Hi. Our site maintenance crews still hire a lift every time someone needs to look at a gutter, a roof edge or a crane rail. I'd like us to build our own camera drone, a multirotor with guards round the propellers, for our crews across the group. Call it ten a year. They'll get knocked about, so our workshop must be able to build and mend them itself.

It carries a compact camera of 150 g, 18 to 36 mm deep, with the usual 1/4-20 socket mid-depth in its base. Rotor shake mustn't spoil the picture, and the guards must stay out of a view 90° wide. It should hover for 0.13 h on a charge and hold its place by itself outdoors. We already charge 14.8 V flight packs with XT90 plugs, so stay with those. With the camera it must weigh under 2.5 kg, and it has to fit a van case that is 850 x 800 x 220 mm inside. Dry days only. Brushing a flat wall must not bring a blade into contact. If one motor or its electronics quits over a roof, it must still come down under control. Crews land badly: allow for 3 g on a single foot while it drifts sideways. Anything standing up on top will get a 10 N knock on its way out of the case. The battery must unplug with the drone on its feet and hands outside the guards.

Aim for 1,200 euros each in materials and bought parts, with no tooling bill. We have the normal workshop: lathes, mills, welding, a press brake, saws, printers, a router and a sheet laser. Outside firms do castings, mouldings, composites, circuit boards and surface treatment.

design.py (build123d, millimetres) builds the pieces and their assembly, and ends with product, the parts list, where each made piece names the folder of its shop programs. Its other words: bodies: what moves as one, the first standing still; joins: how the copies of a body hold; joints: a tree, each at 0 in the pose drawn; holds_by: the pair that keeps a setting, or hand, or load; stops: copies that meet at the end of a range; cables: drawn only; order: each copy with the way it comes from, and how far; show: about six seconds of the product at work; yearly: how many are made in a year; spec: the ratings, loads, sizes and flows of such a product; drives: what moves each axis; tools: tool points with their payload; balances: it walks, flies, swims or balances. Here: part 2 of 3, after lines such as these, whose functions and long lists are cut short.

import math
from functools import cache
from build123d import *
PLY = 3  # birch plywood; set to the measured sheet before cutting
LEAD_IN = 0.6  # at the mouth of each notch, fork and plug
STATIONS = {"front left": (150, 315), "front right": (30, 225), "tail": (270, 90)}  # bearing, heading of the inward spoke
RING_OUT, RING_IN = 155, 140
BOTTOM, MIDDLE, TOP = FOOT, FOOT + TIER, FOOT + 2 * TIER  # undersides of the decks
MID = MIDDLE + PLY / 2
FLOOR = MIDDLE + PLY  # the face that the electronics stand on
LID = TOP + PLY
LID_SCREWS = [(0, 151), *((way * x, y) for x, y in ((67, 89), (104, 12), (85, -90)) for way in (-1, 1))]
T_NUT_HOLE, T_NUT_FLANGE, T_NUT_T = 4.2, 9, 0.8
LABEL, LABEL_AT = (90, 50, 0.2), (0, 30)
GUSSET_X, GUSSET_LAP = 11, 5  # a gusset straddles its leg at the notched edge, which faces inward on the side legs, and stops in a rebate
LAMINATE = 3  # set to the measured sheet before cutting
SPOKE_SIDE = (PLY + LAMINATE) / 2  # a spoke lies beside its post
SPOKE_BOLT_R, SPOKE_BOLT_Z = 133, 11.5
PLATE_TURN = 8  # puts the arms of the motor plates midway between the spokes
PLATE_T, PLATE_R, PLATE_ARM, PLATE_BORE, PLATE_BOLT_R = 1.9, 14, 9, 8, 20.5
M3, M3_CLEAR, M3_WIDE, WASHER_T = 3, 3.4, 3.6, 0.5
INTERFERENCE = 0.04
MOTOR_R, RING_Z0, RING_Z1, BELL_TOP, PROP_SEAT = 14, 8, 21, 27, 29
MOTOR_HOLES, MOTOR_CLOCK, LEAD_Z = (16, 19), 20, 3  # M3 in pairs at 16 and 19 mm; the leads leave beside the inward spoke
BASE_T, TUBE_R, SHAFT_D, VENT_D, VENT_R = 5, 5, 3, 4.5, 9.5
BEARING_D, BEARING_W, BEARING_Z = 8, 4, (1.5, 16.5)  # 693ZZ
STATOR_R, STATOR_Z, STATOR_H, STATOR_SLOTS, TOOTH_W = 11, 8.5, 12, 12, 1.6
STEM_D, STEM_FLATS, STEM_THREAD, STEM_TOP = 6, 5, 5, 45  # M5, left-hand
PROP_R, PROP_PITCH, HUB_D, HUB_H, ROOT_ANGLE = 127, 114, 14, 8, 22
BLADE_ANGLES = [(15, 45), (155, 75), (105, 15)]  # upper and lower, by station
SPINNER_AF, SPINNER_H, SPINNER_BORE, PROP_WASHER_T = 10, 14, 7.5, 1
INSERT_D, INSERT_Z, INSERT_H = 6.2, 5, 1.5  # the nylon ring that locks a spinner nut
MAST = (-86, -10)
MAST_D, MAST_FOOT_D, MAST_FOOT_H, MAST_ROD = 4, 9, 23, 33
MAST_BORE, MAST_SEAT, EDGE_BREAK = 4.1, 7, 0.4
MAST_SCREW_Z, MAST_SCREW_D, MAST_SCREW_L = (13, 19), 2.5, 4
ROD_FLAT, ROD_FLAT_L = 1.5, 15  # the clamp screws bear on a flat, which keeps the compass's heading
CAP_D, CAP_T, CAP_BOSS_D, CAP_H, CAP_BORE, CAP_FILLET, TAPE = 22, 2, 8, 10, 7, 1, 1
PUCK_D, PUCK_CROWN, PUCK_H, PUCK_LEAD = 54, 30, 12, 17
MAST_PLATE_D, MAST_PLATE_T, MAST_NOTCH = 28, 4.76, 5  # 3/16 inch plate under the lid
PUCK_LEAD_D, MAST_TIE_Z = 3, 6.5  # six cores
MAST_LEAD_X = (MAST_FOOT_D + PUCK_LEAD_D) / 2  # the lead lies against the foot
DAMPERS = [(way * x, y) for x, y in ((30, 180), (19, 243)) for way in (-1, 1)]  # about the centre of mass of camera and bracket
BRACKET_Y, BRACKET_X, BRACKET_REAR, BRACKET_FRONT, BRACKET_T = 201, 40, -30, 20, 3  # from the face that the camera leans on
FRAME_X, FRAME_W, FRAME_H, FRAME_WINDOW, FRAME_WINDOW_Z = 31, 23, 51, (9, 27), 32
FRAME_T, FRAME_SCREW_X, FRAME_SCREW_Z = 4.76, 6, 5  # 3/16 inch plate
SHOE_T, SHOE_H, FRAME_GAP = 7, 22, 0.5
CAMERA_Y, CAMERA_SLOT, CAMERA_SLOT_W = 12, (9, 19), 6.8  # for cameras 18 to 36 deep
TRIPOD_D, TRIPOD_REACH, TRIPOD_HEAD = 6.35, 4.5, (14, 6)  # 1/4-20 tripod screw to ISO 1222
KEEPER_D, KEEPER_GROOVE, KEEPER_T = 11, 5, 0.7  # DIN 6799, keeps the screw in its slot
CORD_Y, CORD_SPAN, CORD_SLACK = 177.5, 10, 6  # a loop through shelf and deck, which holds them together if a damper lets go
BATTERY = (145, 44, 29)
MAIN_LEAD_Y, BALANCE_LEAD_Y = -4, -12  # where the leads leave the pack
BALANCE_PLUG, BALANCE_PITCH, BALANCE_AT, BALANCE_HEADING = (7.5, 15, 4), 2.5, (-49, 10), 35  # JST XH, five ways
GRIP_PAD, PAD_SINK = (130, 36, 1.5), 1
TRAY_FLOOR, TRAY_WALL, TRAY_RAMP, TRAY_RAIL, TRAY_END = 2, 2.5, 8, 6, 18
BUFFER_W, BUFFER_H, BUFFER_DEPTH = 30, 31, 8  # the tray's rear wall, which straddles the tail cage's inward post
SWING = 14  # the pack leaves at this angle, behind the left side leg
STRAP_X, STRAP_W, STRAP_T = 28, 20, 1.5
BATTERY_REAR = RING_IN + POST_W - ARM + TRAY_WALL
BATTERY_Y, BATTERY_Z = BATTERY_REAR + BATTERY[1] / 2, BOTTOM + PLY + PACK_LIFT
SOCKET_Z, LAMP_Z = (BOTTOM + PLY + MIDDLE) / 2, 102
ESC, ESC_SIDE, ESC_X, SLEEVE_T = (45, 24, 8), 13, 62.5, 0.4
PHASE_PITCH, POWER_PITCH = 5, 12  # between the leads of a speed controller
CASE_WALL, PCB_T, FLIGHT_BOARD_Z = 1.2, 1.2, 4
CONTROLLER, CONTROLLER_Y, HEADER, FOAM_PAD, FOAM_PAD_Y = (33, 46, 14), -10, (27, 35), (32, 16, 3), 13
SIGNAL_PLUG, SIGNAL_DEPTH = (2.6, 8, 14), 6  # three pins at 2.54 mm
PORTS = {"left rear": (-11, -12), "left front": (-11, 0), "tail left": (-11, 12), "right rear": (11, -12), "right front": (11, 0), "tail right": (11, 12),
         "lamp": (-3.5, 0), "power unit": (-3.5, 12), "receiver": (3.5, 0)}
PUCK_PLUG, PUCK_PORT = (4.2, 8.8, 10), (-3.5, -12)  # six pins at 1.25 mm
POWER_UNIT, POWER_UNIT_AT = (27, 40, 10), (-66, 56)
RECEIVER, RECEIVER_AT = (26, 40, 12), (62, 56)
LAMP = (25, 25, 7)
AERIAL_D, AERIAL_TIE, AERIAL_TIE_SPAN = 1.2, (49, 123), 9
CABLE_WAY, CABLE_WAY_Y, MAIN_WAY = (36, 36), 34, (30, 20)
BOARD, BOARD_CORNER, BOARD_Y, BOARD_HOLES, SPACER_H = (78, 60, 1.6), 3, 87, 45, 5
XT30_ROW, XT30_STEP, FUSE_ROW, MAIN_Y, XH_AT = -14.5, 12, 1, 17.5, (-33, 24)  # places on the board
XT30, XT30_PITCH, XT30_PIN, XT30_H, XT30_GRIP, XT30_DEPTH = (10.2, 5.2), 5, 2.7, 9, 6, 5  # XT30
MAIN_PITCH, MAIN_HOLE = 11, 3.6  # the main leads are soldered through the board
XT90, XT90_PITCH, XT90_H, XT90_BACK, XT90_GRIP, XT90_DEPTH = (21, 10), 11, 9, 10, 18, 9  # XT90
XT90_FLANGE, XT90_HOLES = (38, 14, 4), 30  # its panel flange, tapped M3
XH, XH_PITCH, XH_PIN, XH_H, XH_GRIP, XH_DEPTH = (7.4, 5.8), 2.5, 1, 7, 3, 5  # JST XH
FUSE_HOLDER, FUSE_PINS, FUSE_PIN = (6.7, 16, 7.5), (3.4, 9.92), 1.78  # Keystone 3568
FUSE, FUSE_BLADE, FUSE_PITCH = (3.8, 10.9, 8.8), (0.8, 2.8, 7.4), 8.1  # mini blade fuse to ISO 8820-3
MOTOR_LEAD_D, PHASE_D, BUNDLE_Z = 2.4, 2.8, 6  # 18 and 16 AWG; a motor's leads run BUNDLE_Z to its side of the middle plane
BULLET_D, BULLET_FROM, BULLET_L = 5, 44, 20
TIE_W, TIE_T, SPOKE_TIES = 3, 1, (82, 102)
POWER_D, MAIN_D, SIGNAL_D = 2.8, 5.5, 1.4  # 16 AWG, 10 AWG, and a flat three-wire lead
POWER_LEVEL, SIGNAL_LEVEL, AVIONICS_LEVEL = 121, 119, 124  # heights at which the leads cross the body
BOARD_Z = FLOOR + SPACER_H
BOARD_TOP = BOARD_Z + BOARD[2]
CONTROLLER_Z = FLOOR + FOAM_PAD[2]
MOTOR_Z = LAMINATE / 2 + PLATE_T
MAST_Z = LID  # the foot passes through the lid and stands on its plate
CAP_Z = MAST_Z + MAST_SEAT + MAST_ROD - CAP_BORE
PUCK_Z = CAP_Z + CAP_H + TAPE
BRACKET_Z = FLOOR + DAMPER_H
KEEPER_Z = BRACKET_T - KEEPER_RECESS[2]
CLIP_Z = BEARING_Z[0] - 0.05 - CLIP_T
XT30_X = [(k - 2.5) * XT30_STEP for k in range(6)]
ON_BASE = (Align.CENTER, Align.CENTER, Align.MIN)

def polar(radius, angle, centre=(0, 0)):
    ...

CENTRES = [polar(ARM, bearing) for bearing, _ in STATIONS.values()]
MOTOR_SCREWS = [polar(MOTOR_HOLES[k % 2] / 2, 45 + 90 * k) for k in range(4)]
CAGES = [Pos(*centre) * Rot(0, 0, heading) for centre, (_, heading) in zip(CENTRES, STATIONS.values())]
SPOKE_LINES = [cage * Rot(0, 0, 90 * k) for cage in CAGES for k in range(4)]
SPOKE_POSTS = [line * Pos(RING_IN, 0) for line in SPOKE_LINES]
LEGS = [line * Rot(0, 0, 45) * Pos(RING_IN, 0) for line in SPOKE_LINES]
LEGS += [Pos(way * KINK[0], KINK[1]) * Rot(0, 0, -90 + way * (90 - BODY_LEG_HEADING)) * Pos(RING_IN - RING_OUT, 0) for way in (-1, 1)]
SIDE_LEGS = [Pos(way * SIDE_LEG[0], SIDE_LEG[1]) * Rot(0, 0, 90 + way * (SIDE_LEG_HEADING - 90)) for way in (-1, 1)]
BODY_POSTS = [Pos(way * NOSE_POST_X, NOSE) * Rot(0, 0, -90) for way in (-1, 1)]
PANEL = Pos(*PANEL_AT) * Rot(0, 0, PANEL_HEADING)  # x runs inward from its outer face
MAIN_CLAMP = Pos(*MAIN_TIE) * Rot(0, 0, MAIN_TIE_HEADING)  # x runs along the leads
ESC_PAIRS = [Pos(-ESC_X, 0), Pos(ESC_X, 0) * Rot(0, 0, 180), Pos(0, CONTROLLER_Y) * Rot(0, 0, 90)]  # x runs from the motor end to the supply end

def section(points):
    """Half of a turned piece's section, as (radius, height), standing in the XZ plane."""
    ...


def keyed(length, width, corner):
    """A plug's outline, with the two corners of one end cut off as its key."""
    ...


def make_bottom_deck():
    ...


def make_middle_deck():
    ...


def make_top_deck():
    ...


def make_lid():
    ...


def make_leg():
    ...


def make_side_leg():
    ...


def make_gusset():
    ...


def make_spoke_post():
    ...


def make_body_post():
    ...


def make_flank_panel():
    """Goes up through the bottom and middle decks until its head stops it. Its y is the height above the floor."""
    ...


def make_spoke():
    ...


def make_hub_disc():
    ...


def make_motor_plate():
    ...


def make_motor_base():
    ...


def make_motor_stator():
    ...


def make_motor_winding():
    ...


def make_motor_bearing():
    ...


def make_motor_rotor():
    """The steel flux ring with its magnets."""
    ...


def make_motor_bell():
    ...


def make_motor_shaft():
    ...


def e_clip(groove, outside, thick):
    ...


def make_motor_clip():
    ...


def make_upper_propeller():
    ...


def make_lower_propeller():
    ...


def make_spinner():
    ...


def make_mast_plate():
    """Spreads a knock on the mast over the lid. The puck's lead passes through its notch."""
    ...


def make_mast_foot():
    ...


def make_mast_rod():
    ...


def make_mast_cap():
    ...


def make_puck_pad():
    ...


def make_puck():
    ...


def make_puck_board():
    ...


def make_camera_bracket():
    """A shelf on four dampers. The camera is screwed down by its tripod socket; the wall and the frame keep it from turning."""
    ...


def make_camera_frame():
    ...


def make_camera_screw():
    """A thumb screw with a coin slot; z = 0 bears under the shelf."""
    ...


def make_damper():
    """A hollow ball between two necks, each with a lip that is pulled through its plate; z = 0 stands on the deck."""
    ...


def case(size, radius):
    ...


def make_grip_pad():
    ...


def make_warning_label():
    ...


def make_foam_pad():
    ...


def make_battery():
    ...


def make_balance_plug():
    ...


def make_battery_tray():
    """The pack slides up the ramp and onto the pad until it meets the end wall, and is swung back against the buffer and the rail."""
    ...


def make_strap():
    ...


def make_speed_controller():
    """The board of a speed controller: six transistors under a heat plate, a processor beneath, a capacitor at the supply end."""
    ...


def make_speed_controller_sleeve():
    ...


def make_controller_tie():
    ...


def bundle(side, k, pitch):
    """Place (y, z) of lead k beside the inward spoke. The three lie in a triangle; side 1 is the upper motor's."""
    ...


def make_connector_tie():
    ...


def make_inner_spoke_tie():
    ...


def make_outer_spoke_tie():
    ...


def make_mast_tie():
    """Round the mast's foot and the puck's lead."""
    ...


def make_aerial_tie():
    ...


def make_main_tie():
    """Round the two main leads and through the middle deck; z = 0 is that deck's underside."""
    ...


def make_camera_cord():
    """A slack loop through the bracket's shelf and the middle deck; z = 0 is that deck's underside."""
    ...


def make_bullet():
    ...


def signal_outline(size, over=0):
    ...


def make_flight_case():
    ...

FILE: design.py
def make_flight_controller():
    """The board in the case: keyed sockets above; processor, inertial sensors and barometer below."""
    socket_plan, puck_plan, (width, length, height) = signal_outline(SIGNAL_PLUG), signal_outline(PUCK_PLUG), CONTROLLER
    with BuildPart() as board:
        with BuildSketch(Plane.XY.offset(FLIGHT_BOARD_Z)):
            RectangleRounded(width - 2 * CASE_WALL - 0.2, length - 2 * CASE_WALL - 0.2, 2)
        extrude(amount=PCB_T)
        with BuildSketch(Plane.XY.offset(FLIGHT_BOARD_Z)):
            Rectangle(*HEADER)
        extrude(amount=height - FLIGHT_BOARD_Z)
        with BuildSketch(Plane.XY.offset(height)):
            with Locations(*PORTS.values()):
                add(socket_plan)
            with Locations(PUCK_PORT):
                add(puck_plan)
        extrude(amount=-SIGNAL_DEPTH, mode=Mode.SUBTRACT)
        with BuildSketch(Plane.XY.offset(FLIGHT_BOARD_Z)):
            for centre, size in (((0, -7), (14, 14)), ((0, 9), (4, 4)), ((9, 9), (3, 5))):
                with Locations(centre):
                    Rectangle(*size)
        extrude(amount=-1.4)
    return board.part


def controller_plug(size):
    plan = signal_outline(size, INTERFERENCE)
    with BuildPart() as body:
        extrude(plan, amount=size[2])
        chamfer(body.edges().group_by(Axis.Z)[0], LEAD_IN / 2)
    return body.part


def make_signal_plug():
    return controller_plug(SIGNAL_PLUG)


def make_puck_plug():
    return controller_plug(PUCK_PLUG)


def make_power_unit():
    return case(POWER_UNIT, 3)


def make_receiver():
    return case(RECEIVER, 2)


def make_status_lamp():
    box = case(LAMP, 3)
    with BuildPart() as lamp:
        add(box)
        with Locations((0, 0, LAMP[2])):
            Cone(5, 3.5, 1.5, align=ON_BASE)
    return lamp.part


def make_distribution_board():
    with BuildPart() as board:
        with BuildSketch():
            RectangleRounded(*BOARD[:2], BOARD_CORNER)
            with GridLocations(BOARD_HOLES, BOARD_HOLES, 2, 2):
                Circle(1.6, mode=Mode.SUBTRACT)  # M3 on a square of 45 mm
            with Locations(*[(x, XT30_ROW) for x in XT30_X]), GridLocations(XT30_PITCH, 0, 2, 1):
                Circle(XT30_PIN / 2, mode=Mode.SUBTRACT)  # XT30
            with Locations((0, MAIN_Y)), GridLocations(MAIN_PITCH, 0, 2, 1):
                Circle(MAIN_HOLE / 2, mode=Mode.SUBTRACT)  # 10 AWG
            with Locations(*[(x, FUSE_ROW) for x in XT30_X]), GridLocations(*FUSE_PINS, 2, 2):
                Circle(FUSE_PIN / 2, mode=Mode.SUBTRACT)  # holders for mini blade fuses
            with Locations(XH_AT), GridLocations(XH_PITCH, 0, 2, 1):
                Circle(XH_PIN / 2, mode=Mode.SUBTRACT)  # JST XH
        extrude(amount=BOARD[2])
    return board.part


def shroud(size, height, depth):
    """The keyed body of a socket, open at the top."""
    shell, mouth = keyed(*size, size[1] / 4), keyed(size[0] - 1.4, size[1] - 1.4, size[1] / 4 - 0.3)
    with BuildPart() as body:
        extrude(shell, amount=height)
        extrude(mouth.moved(Pos(0, 0, height)), amount=-depth, mode=Mode.SUBTRACT)
    return body.part


def socket(size, height, depth, pitch, pin):
    """A keyed shroud that stands on a board by two pins."""
    shell = shroud(size, height, depth)
    with BuildPart() as body:
        add(shell)
        with BuildSketch():
            with GridLocations(pitch, 0, 2, 1):
                Circle(pin / 2 - 0.05)
        extrude(amount=-BOARD[2] - 1)
    return body.part


def plug(size, grip, depth):
    """The mate of a socket: its nose points down from z = 0."""
    shell, nose = keyed(*size, size[1] / 4), keyed(size[0] - 1.4 + INTERFERENCE, size[1] - 1.4 + INTERFERENCE, size[1] / 4 - 0.3)
    with BuildPart() as body:
        extrude(shell, amount=grip)
        extrude(nose, amount=-depth)
        chamfer(body.edges().group_by(Axis.Z)[0], LEAD_IN)
    return body.part


def make_drive_socket():
    return socket(XT30, XT30_H, XT30_DEPTH, XT30_PITCH, XT30_PIN)


def make_drive_plug():
    return plug(XT30, XT30_GRIP, XT30_DEPTH)


def make_battery_socket():
    """z = 0 is the face of the flange that lies behind the panel."""
    shell = shroud(XT90, XT90_BACK + XT90_H, XT90_DEPTH)
    with BuildPart() as body:
        with Locations((0, 0, -XT90_BACK)):
            add(shell)
        with BuildSketch():
            RectangleRounded(*XT90_FLANGE[:2], 5)
            with GridLocations(XT90_HOLES, 0, 2, 1):
                Circle(M3 / 2, mode=Mode.SUBTRACT)
        extrude(amount=-XT90_FLANGE[2])
    return body.part


def make_battery_plug():
    return plug(XT90, XT90_GRIP, XT90_DEPTH)


def make_fuse_holder():
    with BuildPart() as holder:
        Box(*FUSE_HOLDER, align=ON_BASE)
        with BuildSketch(Plane.XY.offset(FUSE_HOLDER[2])):
            with GridLocations(0, FUSE_PITCH, 1, 2):
                Rectangle(FUSE_BLADE[0] - INTERFERENCE, FUSE_BLADE[1] - INTERFERENCE)
        extrude(amount=-FUSE_HOLDER[2], mode=Mode.SUBTRACT)
        with BuildSketch():
            with GridLocations(*FUSE_PINS, 2, 2):
                Circle(FUSE_PIN / 2 - 0.05)
        extrude(amount=-BOARD[2] - 1)
    return holder.part


def make_blade_fuse():
    body = case(FUSE, 0.8)
    with BuildPart() as fuse:
        add(body)
        with BuildSketch():
            with GridLocations(0, FUSE_PITCH, 1, 2):
                Rectangle(*FUSE_BLADE[:2])
        extrude(amount=-FUSE_BLADE[2])
        chamfer(fuse.edges().group_by(Axis.Z)[0], 0.2)
    return fuse.part


def make_tap_socket():
    return socket(XH, XH_H, XH_DEPTH, XH_PITCH, XH_PIN)


def make_tap_plug():
    return plug(XH, XH_GRIP, XH_DEPTH)


# ---------------------------------------------------------------- fasteners

@cache
def screw(length, d=M3, head=(5.7, 1.65), button=True):
    r, h = head[0] / 2, head[1]
    crown = [(r, 0.25), (r - 0.3, 0.7), (1.3, h)] if button else [(r, h - 0.2), (r - 0.2, h)]
    profile = section([(0, -length), (d / 2 - 0.35, -length), (d / 2, 0.35 - length), (d / 2, 0), (r, 0), *crown, (0, h)])
    with BuildPart() as body:
        revolve(profile, Axis.Z)
        with BuildSketch(Plane.XY.offset(h)):
            RegularPolygon(1, 6, major_radius=False)
        extrude(amount=-1.1, mode=Mode.SUBTRACT)
    return body.part


@cache
def ring(bore, outside, height):
    with BuildPart() as body:
        Cylinder(outside / 2, height, align=ON_BASE)
        Cylinder(bore / 2, height, align=ON_BASE, mode=Mode.SUBTRACT)
    return body.part


def make_lock_nut():
    with BuildPart() as nut:
        with BuildSketch():
            RegularPolygon(2.75, 6, major_radius=False)
        extrude(amount=2.4)
        with Locations((0, 0, 2.4)):
            Cone(2.6, 2.2, 1.6, align=ON_BASE)
        Cylinder(M3 / 2, 4, align=ON_BASE, mode=Mode.SUBTRACT)
    return nut.part


def make_t_nut():
    barrel, top = (T_NUT_HOLE + INTERFERENCE) / 2, PLY - 0.2
    profile = section([(M3 / 2, -T_NUT_T), (T_NUT_FLANGE / 2, -T_NUT_T), (T_NUT_FLANGE / 2, 0), (barrel, 0), (barrel, top - 0.3), (barrel - 0.3, top), (M3 / 2, top)])
    with BuildPart() as nut:
        revolve(profile, Axis.Z)
    return nut.part


# ---------------------------------------------------------------- places

FLIP = Rot(180, 0, 0)
UPRIGHT = Pos(0, PLY / 2, MID) * Rot(90, 0, 0)  # stands a flat piece on edge, about the middle deck
HUBS = [Pos(0, 0, MID) * cage for cage in CAGES]
HALVES = [hub * Rot(0, 0, PLATE_TURN) * turn for hub in HUBS for turn in (Pos(0, 0, 0), FLIP)]  # upper and lower side of each hub
MOTORS = [half * Pos(0, 0, MOTOR_Z) * Rot(0, 0, MOTOR_CLOCK) for half in HALVES]
SIDES = [1, -1] * len(HUBS)
SHAFTS = [Pos(*centre, MID + side * MOTOR_Z) * Rot(0, 0, angle) * (Pos(0, 0, 0) if side > 0 else FLIP)
          for centre, angles in zip(CENTRES, BLADE_ANGLES) for side, angle in zip((1, -1), angles)]
PLATE_BOLTS = [hub * Pos(*polar(PLATE_BOLT_R, 45 + PLATE_TURN + 90 * k)) for hub in HUBS for k in range(4)]
SPOKE_BOLTS = [line * Pos(SPOKE_BOLT_R, 0, MID + way * SPOKE_BOLT_Z) * Rot(-90, 0, 0) for line in SPOKE_LINES for way in (1, -1)]
BOARD_BOLTS = [Pos(i * BOARD_HOLES / 2, BOARD_Y + j * BOARD_HOLES / 2) for i in (-1, 1) for j in (-1, 1)]
ESC_SEATS = [Pos(0, 0, FLOOR) * ESC_PAIRS[0], Pos(0, 0, FLOOR) * ESC_PAIRS[1], Pos(0, 0, MIDDLE) * ESC_PAIRS[2] * FLIP]  # the tail pair hangs under the deck
BULLETS = [hub * Pos(BULLET_FROM, *bundle(side, k, BULLET_D)) * Rot(0, 90, 0) for hub in HUBS for side in (1, -1) for k in range(3)]
BRACKET = Pos(0, BRACKET_Y, BRACKET_Z)
FRAME_SCREWS = [BRACKET * Pos(FRAME_X + way * FRAME_SCREW_X, -FRAME_T - SHOE_T, BRACKET_T + FRAME_SCREW_Z) * Rot(90, 0, 0) for way in (-1, 1)]
CAMERA_SCREW = BRACKET * Pos(0, CAMERA_Y)
ACROSS = Rot(0, 0, 90) * Rot(90, 0, 0)  # stands a flat piece on edge, with its thickness along x
OUTWARD = Rot(0, -90, 0)  # points a piece out of the flank panel
BATTERY_SOCKET = PANEL * Pos(PLY, 0, SOCKET_Z) * OUTWARD * Rot(0, 0, 180)  # the XT90's square end, which is plus, lies uppermost
SOCKET_SCREWS = [BATTERY_SOCKET * Pos(way * XT90_HOLES / 2, 0, PLY) for way in (-1, 1)]
STATUS_LAMP = PANEL * Pos(0, 0, LAMP_Z) * OUTWARD
PACK_PLACE = Pos(0, BATTERY_Y, BATTERY_Z)
BALANCE = PACK_PLACE * Pos(*BALANCE_AT, BATTERY[2]) * Rot(0, 0, BALANCE_HEADING)
TAP_SOCKET = Pos(XH_AT[0], BOARD_Y + XH_AT[1], BOARD_TOP)
DRIVE_SOCKETS = [Pos(x, BOARD_Y + XT30_ROW, BOARD_TOP) for x in XT30_X]
FUSE_HOLDERS = [Pos(x, BOARD_Y + FUSE_ROW, BOARD_TOP) for x in XT30_X]
PORT_Z = CONTROLLER_Z + CONTROLLER[2] - SIGNAL_DEPTH

if __name__ == "__main__":
    leg, side_leg, gusset, spoke_post, body_post = make_leg(), make_side_leg(), make_gusset(), make_spoke_post(), make_body_post()
    spoke, hub_disc, motor_plate = make_spoke(), make_hub_disc(), make_motor_plate()
    base, stator, winding, bearing = make_motor_base(), make_motor_stator(), make_motor_winding(), make_motor_bearing()
    rotor, bell, shaft, clip = make_motor_rotor(), make_motor_bell(), make_motor_shaft(), make_motor_clip()
    upper_propeller, lower_propeller, spinner = make_upper_propeller(), make_lower_propeller(), make_spinner()
    esc, sleeve, bullet = make_speed_controller(), make_speed_controller_sleeve(), make_bullet()
    controller_tie, connector_tie, inner_tie, outer_tie = make_controller_tie(), make_connector_tie(), make_inner_spoke_tie(), make_outer_spoke_tie()
    drive_socket, drive_plug, signal_plug, foam_pad, strap, damper = make_drive_socket(), make_drive_plug(), make_signal_plug(), make_foam_pad(), make_strap(), make_damper()
    fuse_holder, blade_fuse = make_fuse_holder(), make_blade_fuse()
    washer, lock_nut, t_nut = ring(3.2, 7, WASHER_T), make_lock_nut(), make_t_nut()
    assembly = Compound(children=[
        Pos(0, 0, BOTTOM) * make_bottom_deck(),  # Bottom deck-1
        Pos(0, 0, MIDDLE) * make_middle_deck(),  # Middle deck-1
        Pos(0, 0, TOP) * make_top_deck(),  # Top deck-1
        Pos(0, 0, LID) * make_lid(),  # Lid-1
        Pos(*LABEL_AT, LID + PLY) * make_warning_label(),  # Warning label-1
        *[place * UPRIGHT * leg for place in LEGS],  # Leg
        *[place * Pos(GUSSET_X, 0, BOTTOM) * ACROSS * gusset for place in LEGS + SIDE_LEGS],  # Gusset
        *[place * UPRIGHT * side_leg for place in SIDE_LEGS],  # Side leg
        *[place * UPRIGHT * spoke_post for place in SPOKE_POSTS],  # Spoke post
        *[place * UPRIGHT * body_post for place in BODY_POSTS],  # Body post
        PANEL * ACROSS * make_flank_panel(),  # Flank panel-1
        *[Pos(x, y, TOP) * t_nut for x, y in LID_SCREWS],  # T-nut
        *[Pos(x, y, LID + PLY) * screw(8) for x, y in LID_SCREWS],  # Lid screw
        *[line * Pos(0, SPOKE_SIDE) * UPRIGHT * spoke for line in SPOKE_LINES],  # Spoke
        *[place * Pos(0, 0, PLY / 2 + LAMINATE) * screw(12) for place in SPOKE_BOLTS],  # Spoke bolt
        *[place * FLIP * Pos(0, 0, PLY / 2) * washer for place in SPOKE_BOLTS],  # Spoke washer
        *[place * FLIP * Pos(0, 0, PLY / 2 + WASHER_T) * lock_nut for place in SPOKE_BOLTS],  # Spoke nut
        *[hub * Pos(0, 0, -LAMINATE / 2) * hub_disc for hub in HUBS],  # Hub disc
        *[half * Pos(0, 0, LAMINATE / 2) * motor_plate for half in HALVES],  # Motor plate
        *[place * Pos(0, 0, MOTOR_Z) * screw(12) for place in PLATE_BOLTS],  # Hub bolt
        *[place * FLIP * Pos(0, 0, MOTOR_Z) * lock_nut for place in PLATE_BOLTS],  # Hub nut
        *[motor * Pos(x, y, -PLATE_T) * FLIP * screw(6) for motor in MOTORS for x, y in MOTOR_SCREWS],  # Motor screw
        *[motor * base for motor in MOTORS],  # Motor base
        *[motor * Pos(0, 0, STATOR_Z) * stator for motor in MOTORS],  # Motor stator
        *[motor * Pos(0, 0, STATOR_Z) * winding for motor in MOTORS],  # Motor winding
        *[motor * Pos(0, 0, z) * bearing for motor in MOTORS for z in BEARING_Z],  # Motor bearing
        *[place * rotor for place in SHAFTS],  # Motor rotor
        *[place * bell for place in SHAFTS],  # Motor bell
        *[place * shaft for place in SHAFTS],  # Motor shaft
        *[place * Pos(0, 0, CLIP_Z) * clip for place in SHAFTS],  # Motor clip
        *[place * Pos(0, 0, PROP_SEAT) * upper_propeller for place in SHAFTS[::2]],  # Upper propeller
        *[place * Pos(0, 0, PROP_SEAT + HUB_H) * FLIP * lower_propeller for place in SHAFTS[1::2]],  # Lower propeller
        *[place * Pos(0, 0, PROP_SEAT + HUB_H) * ring(5.3, 10, PROP_WASHER_T) for place in SHAFTS],  # Propeller washer
        *[place * Pos(0, 0, PROP_SEAT + HUB_H + PROP_WASHER_T) * spinner for place in SHAFTS],  # Spinner nut
        *[place * Pos(0, 0, PROP_SEAT + HUB_H + PROP_WASHER_T + INSERT_Z) * ring(STEM_THREAD, INSERT_D, INSERT_H) for place in SHAFTS],  # Spinner insert
        *[place * bullet for place in BULLETS],  # Bullet connector
        *[hub * Pos(BULLET_FROM + BULLET_L / 2, 0) * connector_tie for hub in HUBS],  # Connector tie
        *[hub * Pos(SPOKE_TIES[0], 0) * inner_tie for hub in HUBS],  # Inner spoke tie
        *[hub * Pos(SPOKE_TIES[1], 0) * outer_tie for hub in HUBS],  # Outer spoke tie
        *[seat * Pos(0, way * ESC_SIDE) * esc for seat in ESC_SEATS for way in (1, -1)],  # Speed controller
        *[seat * Pos(0, way * ESC_SIDE) * sleeve for seat in ESC_SEATS for way in (1, -1)],  # Speed controller sleeve
        *[seat * controller_tie for seat in ESC_SEATS],  # Controller tie
        Pos(0, BOARD_Y, BOARD_Z) * make_distribution_board(),  # Distribution board-1
        *[place * Pos(0, 0, FLOOR) * ring(3.2, 6, SPACER_H) for place in BOARD_BOLTS],  # Board spacer
        *[place * Pos(0, 0, BOARD_TOP) * screw(16) for place in BOARD_BOLTS],  # Board bolt
        *[place * Pos(0, 0, MIDDLE) * FLIP * washer for place in BOARD_BOLTS],  # Board washer
        *[place * Pos(0, 0, MIDDLE - WASHER_T) * FLIP * lock_nut for place in BOARD_BOLTS],  # Board nut
        *[place * fuse_holder for place in FUSE_HOLDERS],  # Fuse holder
        *[place * Pos(0, 0, FUSE_HOLDER[2]) * blade_fuse for place in FUSE_HOLDERS],  # Blade fuse
        *[place * drive_socket for place in DRIVE_SOCKETS],  # Drive socket
        *[place * Pos(0, 0, XT30_H) * drive_plug for place in DRIVE_SOCKETS],  # Drive plug
        BATTERY_SOCKET * make_battery_socket(),  # Battery socket-1
        BATTERY_SOCKET * Pos(0, 0, XT90_H) * make_battery_plug(),  # Battery plug-1
        *[place * washer for place in SOCKET_SCREWS],  # Socket washer
        *[place * Pos(0, 0, WASHER_T) * screw(8) for place in SOCKET_SCREWS],  # Socket screw
        MAIN_CLAMP * Pos(0, 0, MIDDLE) * make_main_tie(),  # Main tie-1
        TAP_SOCKET * make_tap_socket(),  # Tap socket-1
        TAP_SOCKET * Pos(0, 0, XH_H) * make_tap_plug(),  # Tap plug-1
        *[Pos(0, CONTROLLER_Y + way * FOAM_PAD_Y, FLOOR) * foam_pad for way in (-1, 1)],  # Foam pad
        Pos(0, CONTROLLER_Y, CONTROLLER_Z) * make_flight_controller(),  # Flight controller-1
        Pos(0, CONTROLLER_Y, CONTROLLER_Z) * make_flight_case(),  # Flight case-1
        *[Pos(x, CONTROLLER_Y + y, PORT_Z) * signal_plug for x, y in PORTS.values()],  # Signal plug
        Pos(PUCK_PORT[0], CONTROLLER_Y + PUCK_PORT[1], PORT_Z) * make_puck_plug(),  # Puck plug-1
        Pos(*POWER_UNIT_AT, FLOOR) * make_power_unit(),  # Power unit-1
        Pos(*RECEIVER_AT, FLOOR) * make_receiver(),  # Radio receiver-1
        STATUS_LAMP * make_status_lamp(),  # Status lamp-1
        Pos(*AERIAL_TIE, FLOOR) * Rot(0, 0, 90) * make_aerial_tie(),  # Aerial tie-1
        Pos(0, BATTERY_Y, BOTTOM + PLY) * make_battery_tray(),  # Battery tray-1
        PACK_PLACE * Pos(0, 0, -GRIP_PAD[2]) * make_grip_pad(),  # Grip pad-1
        PACK_PLACE * make_battery(),  # Battery-1
        BALANCE * make_balance_plug(),  # Balance plug-1
        *[Pos(way * STRAP_X, BATTERY_Y, BOTTOM) * strap for way in (-1, 1)],  # Battery strap
        Pos(*MAST, MAST_Z - MAST_PLATE_T) * make_mast_plate(),  # Mast plate-1
        Pos(*MAST, MAST_Z) * make_mast_foot(),  # Mast foot-1
        Pos(*MAST, MAST_Z - MAST_PLATE_T) * FLIP * washer,  # Mast washer-1
        Pos(*MAST, MAST_Z - MAST_PLATE_T - WASHER_T) * FLIP * screw(10),  # Mast screw-1
        Pos(*MAST, MAST_Z + MAST_TIE_Z) * Rot(0, 0, -90) * Rot(0, -90, 0) * make_mast_tie(),  # Mast tie-1
        *[Pos(MAST[0] - ROD_FLAT - MAST_SCREW_L, MAST[1], MAST_Z + z) * Rot(0, -90, 0) * screw(MAST_SCREW_L, MAST_SCREW_D, (4.5, 2.5), False) for z in MAST_SCREW_Z],  # Clamp screw
        Pos(*MAST, MAST_Z + MAST_SEAT) * make_mast_rod(),  # Mast rod-1
        Pos(*MAST, CAP_Z) * make_mast_cap(),  # Mast cap-1
        Pos(*MAST, CAP_Z + CAP_H) * make_puck_pad(),  # Puck pad-1
        Pos(*MAST, PUCK_Z) * make_puck(),  # Satellite puck-1
        Pos(*MAST, PUCK_Z + CASE_WALL) * make_puck_board(),  # Puck board-1
        BRACKET * make_camera_bracket(),  # Camera bracket-1
        BRACKET * Pos(FRAME_X, 0, BRACKET_T) * Rot(90, 0, 0) * make_camera_frame(),  # Camera frame-1
        *[place * washer for place in FRAME_SCREWS],  # Frame washer
        *[place * Pos(0, 0, WASHER_T) * screw(12) for place in FRAME_SCREWS],  # Frame screw
        *[Pos(x, y, FLOOR) * damper for x, y in DAMPERS],  # Damper
        CAMERA_SCREW * make_camera_screw(),  # Camera screw-1
        CAMERA_SCREW * Pos(0, 0, KEEPER_Z) * Rot(0, 0, -90) * e_clip(KEEPER_GROOVE, KEEPER_D, KEEPER_T),  # Camera clip-1
        Pos(0, CORD_Y, MIDDLE) * Rot(0, 0, 90) * make_camera_cord(),  # Camera cord-1
    ])


# ---------------------------------------------------------------- cables

def cable(d, finish, *corners):
    """A cable through corners, each rounded to a bend of 3.3 diameters or more."""
    points = [Vector(p) for p in corners]
    ways = [(b - a).normalized() for a, b in zip(points, points[1:])]
    through = [(points[0], ways[0])]
    for corner, before, after in zip(points[1:], ways, ways[1:]):
        turn = math.radians(before.get_angle(after))
        if turn < 0.01:
            continue
        reach = max(3.3 * d * math.tan(turn / 2), 2.5)
        radius = reach / math.tan(turn / 2)
        through.append((corner - before * reach, before))
        if turn > 1:
            through.append((corner + (after - before).normalized() * radius * (1 / math.cos(turn / 2) - 1), (before + after).normalized()))
        through.append((corner + after * reach, after))
    through.append((points[-1], ways[-1]))
    return {"d": d, "finish": finish, "through": [["frame", [round(v, 2) for v in p], [round(v, 3) for v in way]] for p, way in through]}


def at(place, x=0, y=0, z=0):
    return (place * Pos(x, y, z)).position


def way_of(place, x=0, y=0, z=0):
    return [round(v, 4) for v in at(place, x, y, z) - at(place)]


RED, BLACK, BLUE, WHITE = "#c8202c rubber", "black rubber", "#23348c rubber", "white rubber"
PLUG_TOP = PORT_Z + SIGNAL_PLUG[2]


def motor_leads(station, side):
    """Three leads from a motor's base to its bullet connectors."""
    motor, hub = MOTORS[2 * station + (side < 0)], HUBS[station]
    for k, colour in enumerate((BLACK, RED, BLACK)):
        across, (y, z) = (k - 1) * (MOTOR_LEAD_D + 0.3), bundle(side, k, BULLET_D)
        yield cable(MOTOR_LEAD_D, colour, at(motor, MOTOR_R - 3.5, across, LEAD_Z), at(motor, 24, across, LEAD_Z), at(hub, BULLET_FROM - 5, y, z), at(hub, BULLET_FROM, y, z))


def phase_leads(station, side):
    """Three leads from the bullet connectors along the spoke and past its post to a speed controller."""
    hub, pair = HUBS[station], ESC_PAIRS[station]
    level = at(ESC_SEATS[station], z=ESC[2] / 2).Z
    inward, along = Vector(way_of(hub, 1)), Vector(way_of(pair, 1))
    for k in range(3):
        start, tied = bundle(side, k, BULLET_D), bundle(side, k, PHASE_D + 0.2)
        row = side * (6.5 + side + 3.2 * k)
        run = [at(hub, r, *yz) for r, yz in ((BULLET_FROM + BULLET_L, start), (BULLET_FROM + BULLET_L + 4, start), (SPOKE_TIES[0] - 5, tied), (SPOKE_TIES[1] + 4, tied))]
        spread, past = at(hub, RING_IN - 20, row, tied[1]), at(hub, RING_IN - 5, row, level - MID)
        end = at(pair, -ESC[0] / 2, side * (ESC_SIDE + (k - 1) * PHASE_PITCH), level)
        if abs(inward.cross(along).Z) > 0.1:
            turns = [past + inward * ((end - past).cross(along).Z / inward.cross(along).Z)]
        else:  # the tail leads keep close under the deck, clear of the pack
            past.Z = MIDDLE - PHASE_D / 2
            turns = [past + inward * 45, Vector(end.X, end.Y - 16, past.Z), end - along * 4]
        yield cable(PHASE_D, BLUE, *run, spread, past, *turns, end)


def supply_leads(station, side):
    """Plus and minus from a speed controller's supply end to its plug on the board."""
    seat = ESC_PAIRS[station]
    level = at(ESC_SEATS[station], z=ESC[2] / 2).Z
    rise = CABLE_WAY_Y + CABLE_WAY[1] / 2 - 6
    socket_x = XT30_X[(0, 4, 2)[station] + (side < 0)]
    for pole, colour in ((1, RED), (-1, BLACK)):
        start = at(seat, ESC[0] / 2, side * ESC_SIDE + pole * POWER_PITCH / 2, level)
        pin = Vector(socket_x - pole * XT30_PITCH / 2, BOARD_Y + XT30_ROW, BOARD_TOP + XT30_H + XT30_GRIP)
        if station < 2:
            lane = math.copysign(25 + start.Y * 0.26, start.X)
            low = [(lane, start.Y, level), (lane, rise, level)]
            high = [(lane, rise, POWER_LEVEL)]
        else:
            lane = start.X * 0.7
            low = [(start.X, start.Y + 13, level), (lane, rise - 14, level), (lane, rise, level)]
            high = [(lane, rise, POWER_LEVEL)]
        yield cable(POWER_D, colour, start, *low, *high, (pin.X, pin.Y, POWER_LEVEL), pin)


def signal_lead(port, level, start, riser, finish=WHITE, aside=0):
    """From start to the foot of a riser, up, across the body and down into a port of the flight controller."""
    x, y = PORTS[port][0], CONTROLLER_Y + PORTS[port][1]
    corners = ((*riser, Vector(start).Z), (*riser, level), (x, y, level), (x, y, PLUG_TOP))
    return cable(SIGNAL_D, finish, Vector(start) + Vector(aside, 0, 0), *(Vector(p) + Vector(aside, -aside, 0) for p in corners))


def throttle_lead(station, side):
    level = at(ESC_SEATS[station], z=ESC[2] / 2).Z
    port = (("left rear", "left front"), ("right front", "right rear"), ("tail right", "tail left"))[station][side > 0]
    start, riser = (at(ESC_PAIRS[station], ESC[0] / 2 + out, side * ESC_SIDE, level) for out in (0, 5 if station < 2 else 8))
    return signal_lead(port, SIGNAL_LEVEL, start, (riser.X, riser.Y))


def battery_leads():
    """The pack's own leads: out of its left end, one above the other, and round the side leg into the plug."""
    for pole, colour in ((1, RED), (-1, BLACK)):
        end, outward = at(BATTERY_SOCKET, -pole * XT90_PITCH / 2, 0, XT90_H + XT90_GRIP), Vector(way_of(BATTERY_SOCKET, z=1))
        start = Vector(-BATTERY[0] / 2, BATTERY_Y + MAIN_LEAD_Y, end.Z)
        yield cable(MAIN_D, colour, start, end + outward * ((start.Y - end.Y) / outward.Y), end)


def balance_leads():
    """Five wires from the cells, folded back over the pack to the charger's plug."""
    end_x, top = -BATTERY[0] / 2, BATTERY[2] + BALANCE_PLUG[2] / 2
    for k, colour in enumerate((RED, RED, RED, RED, BLACK), -2):
        y, low = BALANCE_LEAD_Y + k * 1.8, top - 10
        yield cable(SIGNAL_D, colour, *(at(PACK_PLACE, end_x + x, y, z) for x, z in ((0, low), (-6, low), (-6, top), (3 - k / 2, top))),
                    *(at(BALANCE, x - BALANCE_PLUG[0] / 2, k * BALANCE_PITCH, BALANCE_PLUG[2] / 2) for x in (-4, 0)))


def main_leads():
    """From the socket's cups along the underside of the middle deck, through their tie, and up into the board."""
    tied, low = MIDDLE - MAIN_D / 2, BOARD_Z - 3.5 * MAIN_D
    for pole, colour in ((1, RED), (-1, BLACK)):
        hole = Vector(-pole * MAIN_PITCH / 2, BOARD_Y + MAIN_Y, BOARD_Z)
        yield cable(MAIN_D, colour, *(at(BATTERY_SOCKET, -pole * XT90_PITCH / 2, 0, -XT90_BACK - run) for run in (0, 8)),
                    *(at(MAIN_CLAMP, run, pole * MAIN_D / 2, tied) for run in (-10, 6)), at(MAIN_CLAMP, 34, pole * MAIN_D / 2, low), (hole.X, hole.Y, low), hole)


def tap_leads():
    """From the board's fused tap to the power unit."""
    for pole, colour in ((-1, RED), (1, BLACK)):
        top, x = at(TAP_SOCKET, pole * XH_PITCH / 2, 0, XH_H + XH_GRIP), POWER_UNIT_AT[0] - 2 * pole
        y, z, level = POWER_UNIT_AT[1] + POWER_UNIT[1] / 2, FLOOR + POWER_UNIT[2] / 2, top.Z + 9 + 2 * pole
        yield cable(1.5, colour, top, (top.X, top.Y, level), (x, y + 8, level), (x, y + 8, z), (x, y, z))


def puck_lead():
    """From the puck's board down the mast, through the lid and across to the flight controller."""
    x, y, start = MAST[0] + MAST_LEAD_X, MAST[1], MAST[0] + PUCK_LEAD
    port = (PUCK_PORT[0], CONTROLLER_Y + PUCK_PORT[1])
    return cable(PUCK_LEAD_D, BLACK, (start, y, PUCK_Z + CASE_WALL), (start, y, PUCK_Z - 5), (x, y, MAST_Z + MAST_FOOT_H - 3), (x, y, TOP - 14), (x + 24, y - 15, TOP - 14),
                 (x + 46, y - 22, AVIONICS_LEVEL), (*port, AVIONICS_LEVEL), (*port, PORT_Z + PUCK_PLUG[2]))

def lamp_leads():
    """From the lamp's upper edge over the panel to the flight controller."""
    x, y = PORTS["lamp"][0], CONTROLLER_Y + PORTS["lamp"][1]
    for pole, colour in ((1, RED), (-1, BLACK)):
        start, aside = at(STATUS_LAMP, LAMP[0] / 2, pole * 0.8, LAMP[2] / 2), pole * 0.8
        yield cable(SIGNAL_D, colour, start, (start.X, start.Y, POWER_LEVEL), (start.X + 25, start.Y + 5, POWER_LEVEL), (x - 40, y + aside - 4, AVIONICS_LEVEL),
                    (x, y + aside, AVIONICS_LEVEL), (x, y + aside, PLUG_TOP))


def aerials():
    """Forward along the deck and under their tie, which keeps them out of the rotor; the tips lie square to each other."""
    start, (tie_x, tie_y), z = Vector(RECEIVER_AT[0], RECEIVER_AT[1] + RECEIVER[1] / 2, FLOOR + 2), AERIAL_TIE, FLOOR + AERIAL_D / 2
    for way, tip in ((1, [(tie_x + 3, tie_y + 13, z)]), (-1, [(tie_x - 3, tie_y + 8, z), (tie_x - 35, tie_y + 8, z)])):
        yield cable(AERIAL_D, "grey plastic", start + (3 * way - 3, 0, 0), start + (3 * way - 3, 9, 0), (tie_x + 3 * way, tie_y - 17, z), *tip)


def rear_of(centre, size, z):
    return centre[0], centre[1] - size[1] / 2, z


ROTORS = [(station, side) for station in range(len(STATIONS)) for side in (1, -1)]


def harness():
    return [
        *(lead for rotor in ROTORS for lead in (*motor_leads(*rotor), *phase_leads(*rotor), *supply_leads(*rotor), throttle_lead(*rotor))),
        *battery_leads(), *balance_leads(), *main_leads(), *tap_leads(), puck_lead(), *lamp_leads(), *aerials(),
        signal_lead("power unit", AVIONICS_LEVEL, rear_of(POWER_UNIT_AT, POWER_UNIT, FLOOR + 6), (POWER_UNIT_AT[0], 30.5), finish=RED),
        *(signal_lead("receiver", AVIONICS_LEVEL, rear_of(RECEIVER_AT, RECEIVER, FLOOR + 6), (RECEIVER_AT[0], 29.5), colour, aside)
          for colour, aside in ((WHITE, -1.2), (RED, 0), (BLACK, 1.2))),
    ]


# ---------------------------------------------------------------- product

def names(piece, count, first=1):
    return [f"{piece}-{first + k}" for k in range(count)]


def thread(d, pitch, start, end, male=False, **more):
    return {"male": male, "d": d, "pitch": pitch, "from": list(start), "to": list(end), **more}


UP, DOWN = [0, 0, 1], [0, 0, -1]
OUT_OF_FLANK = way_of(PANEL, -1)
SCREW_TRAVEL = [round(end + way * (CAMERA_SLOT_W - TRIPOD_D) / 2 - CAMERA_Y, 1) for way, end in zip((-1, 1), CAMERA_SLOT)]
DECKS = ["Bottom deck-1", "Middle deck-1", "Top deck-1"]
SPOKE_TIE_KINDS = ("Connector tie", "Inner spoke tie", "Outer spoke tie")
AXES = [f"{station} {level}" for station in STATIONS for level in ("upper", "lower")]
PROPELLERS = [f"{level} propeller-{k + 1}" for k in range(len(STATIONS)) for level in ("Upper", "Lower")]
MOTOR = "brushless outrunner motor 2212, 780 rpm/V, 14.8 V 200 W, left-hand M5 stem"
SPINNER = "spinner lock nut M5 left-hand, with nylon insert"
SPEED_CONTROLLER = "brushless speed controller 14.8 V 30 A"
FLIGHT_CONTROLLER = "flight controller 5 V 1.5 W with gyroscopes, accelerometers and barometer"
PACK = "lithium polymer flight pack 14.8 V 4000 mAh 40C, with 10 AWG leads and JST XH balance lead"
PUCK = "satellite receiver and compass 5 V 0.4 W"
WOOD, DARK_WOOD, ORANGE, ANODISED = "cherry", "walnut", "#e07820 paint", "black anodised"


def turning_parts(n):
    return [f"Motor {part}-{n}" for part in ("rotor", "bell", "shaft", "clip")]


def motor_parts(n):
    return [f"Motor {part}-{n}" for part in ("base", "stator", "winding")] + names("Motor bearing", 2, 2 * n - 1) + turning_parts(n)


def put(copies, way=None, travel=None, **more):
    step = {"put": [copies] if isinstance(copies, str) else copies, **more}
    return {**step, "from": way, "travel": travel} if way else step


def slot_in(copy, place, travel=20):
    """A post comes down beside the decks and is pushed home along its notches."""
    return put(copy, path=[way_of(place, -travel), [0, 0, 160]])


def frame_steps():
    # The decks are stacked in a jig on a flat table: slotted combs of scrap, three to a cage and pushed on from outside between the posts' places,
    # hold them in line and at their pitch. Tape keeps each post home, and the combs come off once the glue has set.
    yield {"group": "top deck", "steps": [put("Top deck-1"), put(names("T-nut", len(LID_SCREWS)), DOWN, 10)]}
    yield put(DECKS[:2])
    yield put("@top deck", UP, 60)
    yield from (slot_in(f"Leg-{k + 1}", place, 30) for k, place in enumerate(LEGS))
    for piece, places, travel in (("Spoke post", SPOKE_POSTS, 20), ("Side leg", SIDE_LEGS, 30), ("Body post", BODY_POSTS, 20)):
        yield from (slot_in(f"{piece}-{k + 1}", place, travel) for k, place in enumerate(places))
    yield from (put(f"Gusset-{k + 1}", path=[way_of(place, 15), [0, 0, -60]]) for k, place in enumerate(LEGS + SIDE_LEGS))
    yield put("Flank panel-1", DOWN, 120)


def hub_steps(station):
    # The spokes are pushed onto their disc dry and bolted to the posts, which set them true. Only then is thin glue run into their laps.
    for side in (1, -1):
        n, inner = 2 * station + 1 + (side < 0), [0, 0, -side]
        yield {"group": f"{AXES[n - 1]} motor", "steps": [put(motor_parts(n)), put(f"Motor plate-{n}", inner, 10), put(names("Motor screw", 4, 4 * n - 3), inner, 15)]}
    lines, first = SPOKE_LINES[4 * station:4 * station + 4], 4 * station + 1
    yield {"group": f"hub {station + 1}", "steps": [
        put(f"Hub disc-{station + 1}"), put(f"@{AXES[2 * station]} motor", UP, 20), put(f"@{AXES[2 * station + 1]} motor", DOWN, 20),
        put(names("Hub bolt", 4, first), UP, 60), put(names("Hub nut", 4, first), DOWN, 60),
        *(put(f"Spoke-{first + k}", way_of(line, 1), 20) for k, line in enumerate(lines))]}
    yield put(f"@hub {station + 1}", UP, 120)
    for k, line in enumerate(lines):
        n = 2 * (first + k) - 1
        yield put(names("Spoke bolt", 2, n), way_of(line, 0, 1), 18)
        yield put(names("Spoke washer", 2, n), way_of(line, 0, -1), 12)
        yield put(names("Spoke nut", 2, n), way_of(line, 0, -1), 12)


def electric_steps():
    yield put("Power unit-1", path=[[0, 0, 12], [48, 0, 0], [0, 0, 60]])
    yield put("Radio receiver-1", path=[[0, 0, 12], [-45, 0, 0], [0, 0, 60]])
    yield put("Status lamp-1", OUT_OF_FLANK, 60)
    for k, pair in enumerate(ESC_PAIRS):
        for n in (2 * k + 1, 2 * k + 2):
            yield put([f"Speed controller-{n}", f"Speed controller sleeve-{n}"], path=[[0, 0, 12], way_of(pair, 20), [0, 0, 50]] if k < 2 else [[0, 0, -100]])
    yield put([*names("Controller tie", 3), "Aerial tie-1"], in_place="tied")
    yield {"group": "board", "steps": [put("Distribution board-1"), put([*names("Drive socket", 6), *names("Fuse holder", 6), "Tap socket-1"], UP, 10)]}
    yield put(names("Board spacer", 4), UP, 60)
    yield put("@board", UP, 70)
    yield put(names("Board bolt", 4), UP, 70)
    yield put(names("Board washer", 4), DOWN, 100)
    yield put(names("Board nut", 4), DOWN, 100)
    yield put("Battery socket-1", path=[way_of(PANEL, 45), [0, 0, -90]])  # on the board's main leads, which came down through the deck with it
    yield put(names("Socket washer", 2), OUT_OF_FLANK, 60)
    yield put(names("Socket screw", 2), OUT_OF_FLANK, 60)
    yield put("Main tie-1", in_place="tied")
    yield put(names("Foam pad", 2), UP, 60)
    yield put(["Flight controller-1", "Flight case-1"], UP, 60)
    yield put([*names("Blade fuse", 6), *names("Drive plug", 6), "Tap plug-1", *names("Signal plug", len(PORTS)), "Puck plug-1"], UP, 50)
    for k in (0, 2, 1):
        bullets = names("Bullet connector", len(BULLETS))
        yield put(bullets[k::6], UP, 60)
        yield put(bullets[k + 3::6], DOWN, 60)
    yield put([tie for kind in SPOKE_TIE_KINDS for tie in names(kind, 3)], in_place="tied")


def outfit_steps():
    yield put(names("Damper", 4), UP, 60)
    yield {"group": "bracket", "steps": [put("Camera bracket-1"), put("Camera frame-1", [0, 1, 0], 30),
                                         *(put(names(piece, 2), [0, -1, 0], 45) for piece in ("Frame washer", "Frame screw")),
                                         put("Camera screw-1", DOWN, 15), put("Camera clip-1", path=[[0, 9, 0], [0, 0, 15]])]}
    yield put("@bracket", UP, 60)
    yield put("Camera cord-1", in_place="tied")
    yield {"group": "lid", "steps": [
        put("Lid-1"), put("Warning label-1", UP, 10), put("Mast plate-1", DOWN, 10), put("Mast foot-1", UP, 10), put("Mast washer-1", DOWN, 10), put("Mast screw-1", DOWN, 15), put("Mast rod-1", UP, 20),
        put(names("Clamp screw", 2), [-1, 0, 0], 10), put("Mast cap-1", UP, 15), put("Puck pad-1", UP, 10), put(["Satellite puck-1", "Puck board-1"], UP, 10),
        put("Mast tie-1", in_place="tied")]}
    yield put("@lid", UP, 40)
    yield put(names("Lid screw", len(LID_SCREWS)), UP, 20)
    yield {"group": "tray", "steps": [put("Battery tray-1"), put("Grip pad-1", UP, 10)]}
    yield put("@tray", path=[[0, BATTERY[1] + TRAY_WALL + BUFFER_DEPTH + 6, 0], [0, 0, -90]])
    # With the aircraft on its feet, the pack goes in at the left flank through the slackened straps, leads last.
    yield put(["Battery-1", "Balance plug-1"], way_of(Rot(0, 0, SWING), -1), 200, turn={"at": [-BUFFER_W / 2, BATTERY_REAR, BATTERY_Z], "axis": UP, "angle": SWING})
    yield put(names("Battery strap", 2), in_place="tied")
    for first, way in ((0, UP), (1, DOWN)):  # once each motor's direction is checked, and with the battery unplugged again
        yield put(PROPELLERS[first::2], way, 60)
        yield put(names("Propeller washer", 6)[first::2], way, 60)
        yield from (put([f"Spinner nut-{n}", f"Spinner insert-{n}"], way, 60) for n in range(first + 1, 7, 2))
    yield put("Battery plug-1", OUT_OF_FLANK, 50)


def joins():
    posts = names("Leg", len(LEGS)) + names("Spoke post", len(SPOKE_POSTS)) + names("Side leg", len(SIDE_LEGS)) + names("Body post", len(BODY_POSTS))
    yield from ([post, deck, "glue"] for post in posts for deck in DECKS)
    yield from (["Flank panel-1", deck, "glue"] for deck in DECKS[:2])
    yield ["Battery tray-1", DECKS[0], "glue"]
    legs = names("Leg", len(LEGS)) + names("Side leg", len(SIDE_LEGS))
    yield from ([f"Gusset-{n}", other, "glue"] for n, leg in enumerate(legs, 1) for other in (leg, DECKS[0]))
    yield from ([f"Spoke-{k + 1}", f"Hub disc-{k // 4 + 1}", "glue"] for k in range(len(SPOKE_LINES)))
    yield ["Mast plate-1", "Lid-1", "glue"]
    yield ["Warning label-1", "Lid-1", "glue"]
    yield ["Mast cap-1", "Mast rod-1", "glue"]
    yield from ([nut, DECKS[2], "press"] for nut in names("T-nut", len(LID_SCREWS)))
    yield from ([f"{kind}-{k + 1}", f"Spoke-{4 * k + 1}", "tie"] for kind in SPOKE_TIE_KINDS for k in range(3))
    yield from ([f"Connector tie-{k // 6 + 1}", f"Bullet connector-{k + 1}", "tie"] for k in range(len(BULLETS)) if k % 3)
    yield from ([f"Controller tie-{k + 1}", other, "tie"] for k in range(3) for other in (DECKS[1], *names("Speed controller sleeve", 2, 2 * k + 1)))
    yield from ([tie, DECKS[1], "tie"] for tie in ("Aerial tie-1", "Main tie-1"))
    yield ["Mast tie-1", "Mast foot-1", "tie"]
    yield from (["Camera cord-1", other, "tie"] for other in ("Camera bracket-1", DECKS[1]))
    yield from ([strap, other, "tie"] for strap in names("Battery strap", 2) for other in ("Battery-1", DECKS[0]))
    # Plugs hold by their sprung contacts and pull out by hand
    for kind, count in (("Drive", 6), ("Tap", 1)):
        for n in range(1, count + 1):
            yield [f"{kind} socket-{n}", "Distribution board-1", "solder"]
            yield [f"{kind} plug-{n}", f"{kind} socket-{n}", "press"]
    yield ["Battery plug-1", "Battery socket-1", "press"]
    yield from ([plug, "Flight controller-1", "press"] for plug in (*names("Signal plug", len(PORTS)), "Puck plug-1"))
    for holder, fuse in zip(names("Fuse holder", 6), names("Blade fuse", 6)):
        yield [holder, "Distribution board-1", "solder"]
        yield [fuse, holder, "press"]  # spring clips grip its blades, and it pulls straight up through the hatch
    # Pads and small units stick by double-sided tape and peel off for service
    yield from ([foam, other, "glue"] for foam in names("Foam pad", 2) for other in (DECKS[1], "Flight case-1"))
    yield from ([unit, DECKS[1], "glue"] for unit in ("Power unit-1", "Radio receiver-1"))
    yield ["Status lamp-1", "Flank panel-1", "glue"]
    yield ["Grip pad-1", "Battery tray-1", "glue"]
    yield ["Puck pad-1", "Mast cap-1", "glue"]
    yield ["Satellite puck-1", "Puck pad-1", "glue"]  # once the rod is clamped on its flat, with the pointer toward the nose


def made(name, material, finish, **more):
    return {name: {"folder": name.lower().replace(" ", "_"), "material": material, "finish": finish, **more}}


def bought(name, what, material, finish, grams, **more):
    return {name: {"bought": what, "material": material, "finish": finish, "grams": grams, **more}}


def standard(what, *pieces, **more):
    return {name: {"bought": what, **more} for name in pieces}


def spin(upper, lower, seconds):
    return {"move": {axis: -360 * upper if side > 0 else 360 * lower for axis, side in zip(AXES, SIDES)}, "seconds": seconds, "steady": True}


product = {
    "name": "Wooden coaxial Y6 multirotor with guard cages",
    "yearly": 10,
    "pieces": {
        **made("Bottom deck", "plywood", WOOD), **made("Middle deck", "plywood", WOOD), **made("Top deck", "plywood", WOOD), **made("Lid", "plywood", WOOD),
        **made("Leg", "plywood", DARK_WOOD), **made("Gusset", "plywood", DARK_WOOD), **made("Spoke post", "plywood", DARK_WOOD), **made("Body post", "plywood", DARK_WOOD),
        **made("Side leg", "plywood", DARK_WOOD), **made("Flank panel", "plywood", DARK_WOOD), **made("Battery tray", "PETG", "black plastic"),
        **made("Spoke", "phenolic laminate", "black plastic"), **made("Hub disc", "phenolic laminate", "black plastic"),
        **made("Motor plate", "aluminium 5052-H32", ANODISED),
        **made("Mast foot", "aluminium 6061-T6", ANODISED), **made("Mast rod", "aluminium 7075-T6", ANODISED),
        **made("Mast cap", "aluminium 6061-T6", ANODISED), **made("Mast plate", "aluminium 5052-H32", ANODISED),
        **made("Camera bracket", "PETG", "#1560e0 plastic"), **made("Camera frame", "aluminium 5052-H32", "aluminium"),
        **made("Distribution board", "FR4", "green plastic"),
        **made("Grip pad", "rubber", "black rubber"), **made("Foam pad", "foam", "dark grey rubber"), **made("Puck pad", "foam", "dark grey rubber"),
        **bought("Motor base", MOTOR, "aluminium", ORANGE, 7, threads=[thread(M3, 0.5, (x, y, 0), (x, y, BASE_T)) for x, y in MOTOR_SCREWS]),
        **bought("Motor stator", MOTOR, "steel", "steel", 13),
        **bought("Motor winding", MOTOR, "copper", "copper", 10),
        **bought("Motor bearing", MOTOR, "steel", "steel", 0.8),
        **bought("Motor rotor", MOTOR, "steel", "black paint", 17),
        **bought("Motor bell", MOTOR, "aluminium", ORANGE, 5, threads=[thread(STEM_THREAD, 0.8, (0, 0, PROP_SEAT + HUB_H - 1), (0, 0, STEM_TOP), True, left=True)]),
        **bought("Motor shaft", MOTOR, "steel", "steel", 1.5),
        **bought("Motor clip", MOTOR, "steel", "blackened steel", 0.1),
        **bought("Upper propeller", "propeller 254 x 114 mm, clockwise", "PA6-GF30", "#3a3c48 plastic", 10),
        **bought("Lower propeller", "propeller 254 x 114 mm, anticlockwise", "PA6-GF30", "#3a3c48 plastic", 10),
        **bought("Spinner nut", SPINNER, "aluminium", "black paint", 1.4, threads=[thread(STEM_THREAD, 0.8, (0, 0, 0), (0, 0, INSERT_Z), left=True)]),
        **bought("Spinner insert", SPINNER, "PA6", "white plastic", 0.02),
        # Every screw that has no lock nut is set with medium thread locker, but for the camera's.
        **standard("ISO7089 M5", "Propeller washer", finish="blackened steel"),
        **standard("ISO7380 M3x6", "Motor screw", finish="blackened steel"),
        **standard("ISO7380 M3x8", "Lid screw", "Socket screw", finish="stainless steel"),
        **standard("ISO7380 M3x10", "Mast screw", finish="blackened steel"),
        **standard("ISO7380 M3x12", "Spoke bolt", "Frame screw", finish="stainless steel"),
        **standard("ISO7380 M3x12", "Hub bolt", finish="blackened steel"),
        **standard("ISO7380 M3x16", "Board bolt"),
        **standard("ISO4762 M2.5x4", "Clamp screw"),
        **standard("ISO7089 M3", "Spoke washer", "Board washer", "Mast washer", "Frame washer", "Socket washer"),
        **standard("DIN6799 5", "Camera clip"),
        **bought("Camera screw", "tripod thumb screw 1/4-20, grooved for an E-clip", "stainless steel 304", "stainless steel", 8),
        **standard("ISO10511 M3", "Spoke nut", "Hub nut", "Board nut"),
        **bought("T-nut", "four-prong T-nut M3", "steel", "zinc steel", 0.4, threads=[thread(M3, 0.5, (0, 0, -T_NUT_T), (0, 0, PLY - 0.2))]),
        **bought("Board spacer", "nylon spacer 3.2 x 6 x 5", "PA6", "white plastic", 0.1),
        # Four dampers of 1 N/mm under 0.19 kg sag 0.5 mm and swing at 23 Hz, a quarter of the rotors' speed in hover.
        **bought("Damper", "hollow damping ball 14 x 15 for plates of 3 mm, 1 N/mm", "silicone", "black rubber", 1),
        **bought("Speed controller", SPEED_CONTROLLER, "FR4", "green plastic", 24),
        **bought("Speed controller sleeve", SPEED_CONTROLLER, "PVC", "black plastic", 1),
        **bought("Bullet connector", "bullet connector pair 3.5 mm, 30 A, sleeved", "brass", "#8c1c28 plastic", 1),
        **bought("Connector tie", "cable tie 3 x 140", "PA6", "black plastic", 0.4, flexible=True),
        **bought("Inner spoke tie", "cable tie 3 x 100", "PA6", "black plastic", 0.3, flexible=True),
        **bought("Outer spoke tie", "cable tie 3 x 120", "PA6", "black plastic", 0.3, flexible=True),
        **bought("Controller tie", "cable tie 3 x 150", "PA6", "black plastic", 0.4, flexible=True),
        **bought("Mast tie", "cable tie 3 x 100", "PA6", "black plastic", 0.2, flexible=True),
        **bought("Aerial tie", "cable tie 3 x 100", "PA6", "black plastic", 0.2, flexible=True),
        **bought("Main tie", "cable tie 3 x 100", "PA6", "black plastic", 0.2, flexible=True),
        **bought("Camera cord", "flat polyester cord 3 x 1, 150 long, knotted", "fabric", "black fabric", 0.3, flexible=True),
        **bought("Warning label", "printed vinyl label 90 x 50: Keep people clear of running propellers. Unplug the battery before reaching in.", "PVC", "yellow plastic", 1.3),
        **bought("Fuse holder", "board holder with spring clips for a mini blade fuse, 30 A", "PA6", "black plastic", 1.2),
        **bought("Blade fuse", "mini blade fuse 25 A 32 V", "PA6", "white plastic", 0.6),
        **bought("Drive socket", "XT30 board socket, 30 A", "PA6", "yellow plastic", 1),
        **bought("Drive plug", "XT30 cable plug, 30 A", "PA6", "yellow plastic", 0.8),
        **bought("Battery socket", "XT90 panel socket, 90 A", "PA6", "yellow plastic", 10,
                 threads=[thread(M3, 0.5, (way * XT90_HOLES / 2, 0, 0), (way * XT90_HOLES / 2, 0, -XT90_FLANGE[2])) for way in (-1, 1)]),
        **bought("Battery plug", "XT90 cable plug, 90 A", "PA6", "yellow plastic", 7),
        **bought("Tap socket", "JST XH header, 2 ways, 3 A", "PA6", "white plastic", 0.2),
        **bought("Tap plug", "JST XH plug, 2 ways, 3 A", "PA6", "white plastic", 0.2),
        **bought("Signal plug", "keyed plug, 3 pins at 2.54 mm", "PA6", "black plastic", 0.3),
        **bought("Puck plug", "JST GH plug, 6 pins at 1.25 mm", "PA6", "white plastic", 0.2),
        **bought("Flight controller", FLIGHT_CONTROLLER, "FR4", "dark grey plastic", 19),
        **bought("Flight case", FLIGHT_CONTROLLER, "ABS", "#d8481c plastic", 8),
        **bought("Power unit", "power unit with battery monitor, 14.8 V to 5 V 3 A", "ABS", "dark grey plastic", 28),
        **bought("Radio receiver", "radio receiver 2.4 GHz, 5 V 0.3 W", "ABS", "black plastic", 10),
        **bought("Status lamp", "status lamp 5 V 0.5 W", "PC", "white plastic", 13),
        **bought("Satellite puck", PUCK, "ABS", "white plastic", 9),
        **bought("Puck board", PUCK, "FR4", "green plastic", 18),
        **bought("Battery", PACK, "PVC", "#b8bcc8 plastic", 400),
        **bought("Balance plug", PACK, "PA6", "white plastic", 0.4),
        **bought("Battery strap", "hook-and-loop strap 20 x 250", "fabric", "black fabric", 3, flexible=True),
    },
    "bodies": {"frame": [], "camera screw": ["Camera screw-1", "Camera clip-1"],
               **{axis: [*turning_parts(n), PROPELLERS[n - 1], f"Propeller washer-{n}", f"Spinner nut-{n}", f"Spinner insert-{n}"] for n, axis in enumerate(AXES, 1)}},
    "joins": list(joins()),
    "joints": [*({"name": axis, "type": "hinge", "on": "frame", "moves": axis, "at": list(at(motor)), "axis": UP} for axis, motor in zip(AXES, MOTORS)),
               # The captive screw is slid to the camera's socket and turned by hand.
               {"name": "camera screw", "type": "turn-slide", "on": "frame", "moves": "camera screw", "at": list(at(CAMERA_SCREW)), "axis": [0, 1, 0], "about": UP,
                "range": {"slide": SCREW_TRAVEL}, "holds_by": "hand"}],
    "stops": [{"joint": "camera screw.slide", "at": end, "between": ["Camera screw-1", "Camera bracket-1"]} for end in SCREW_TRAVEL],
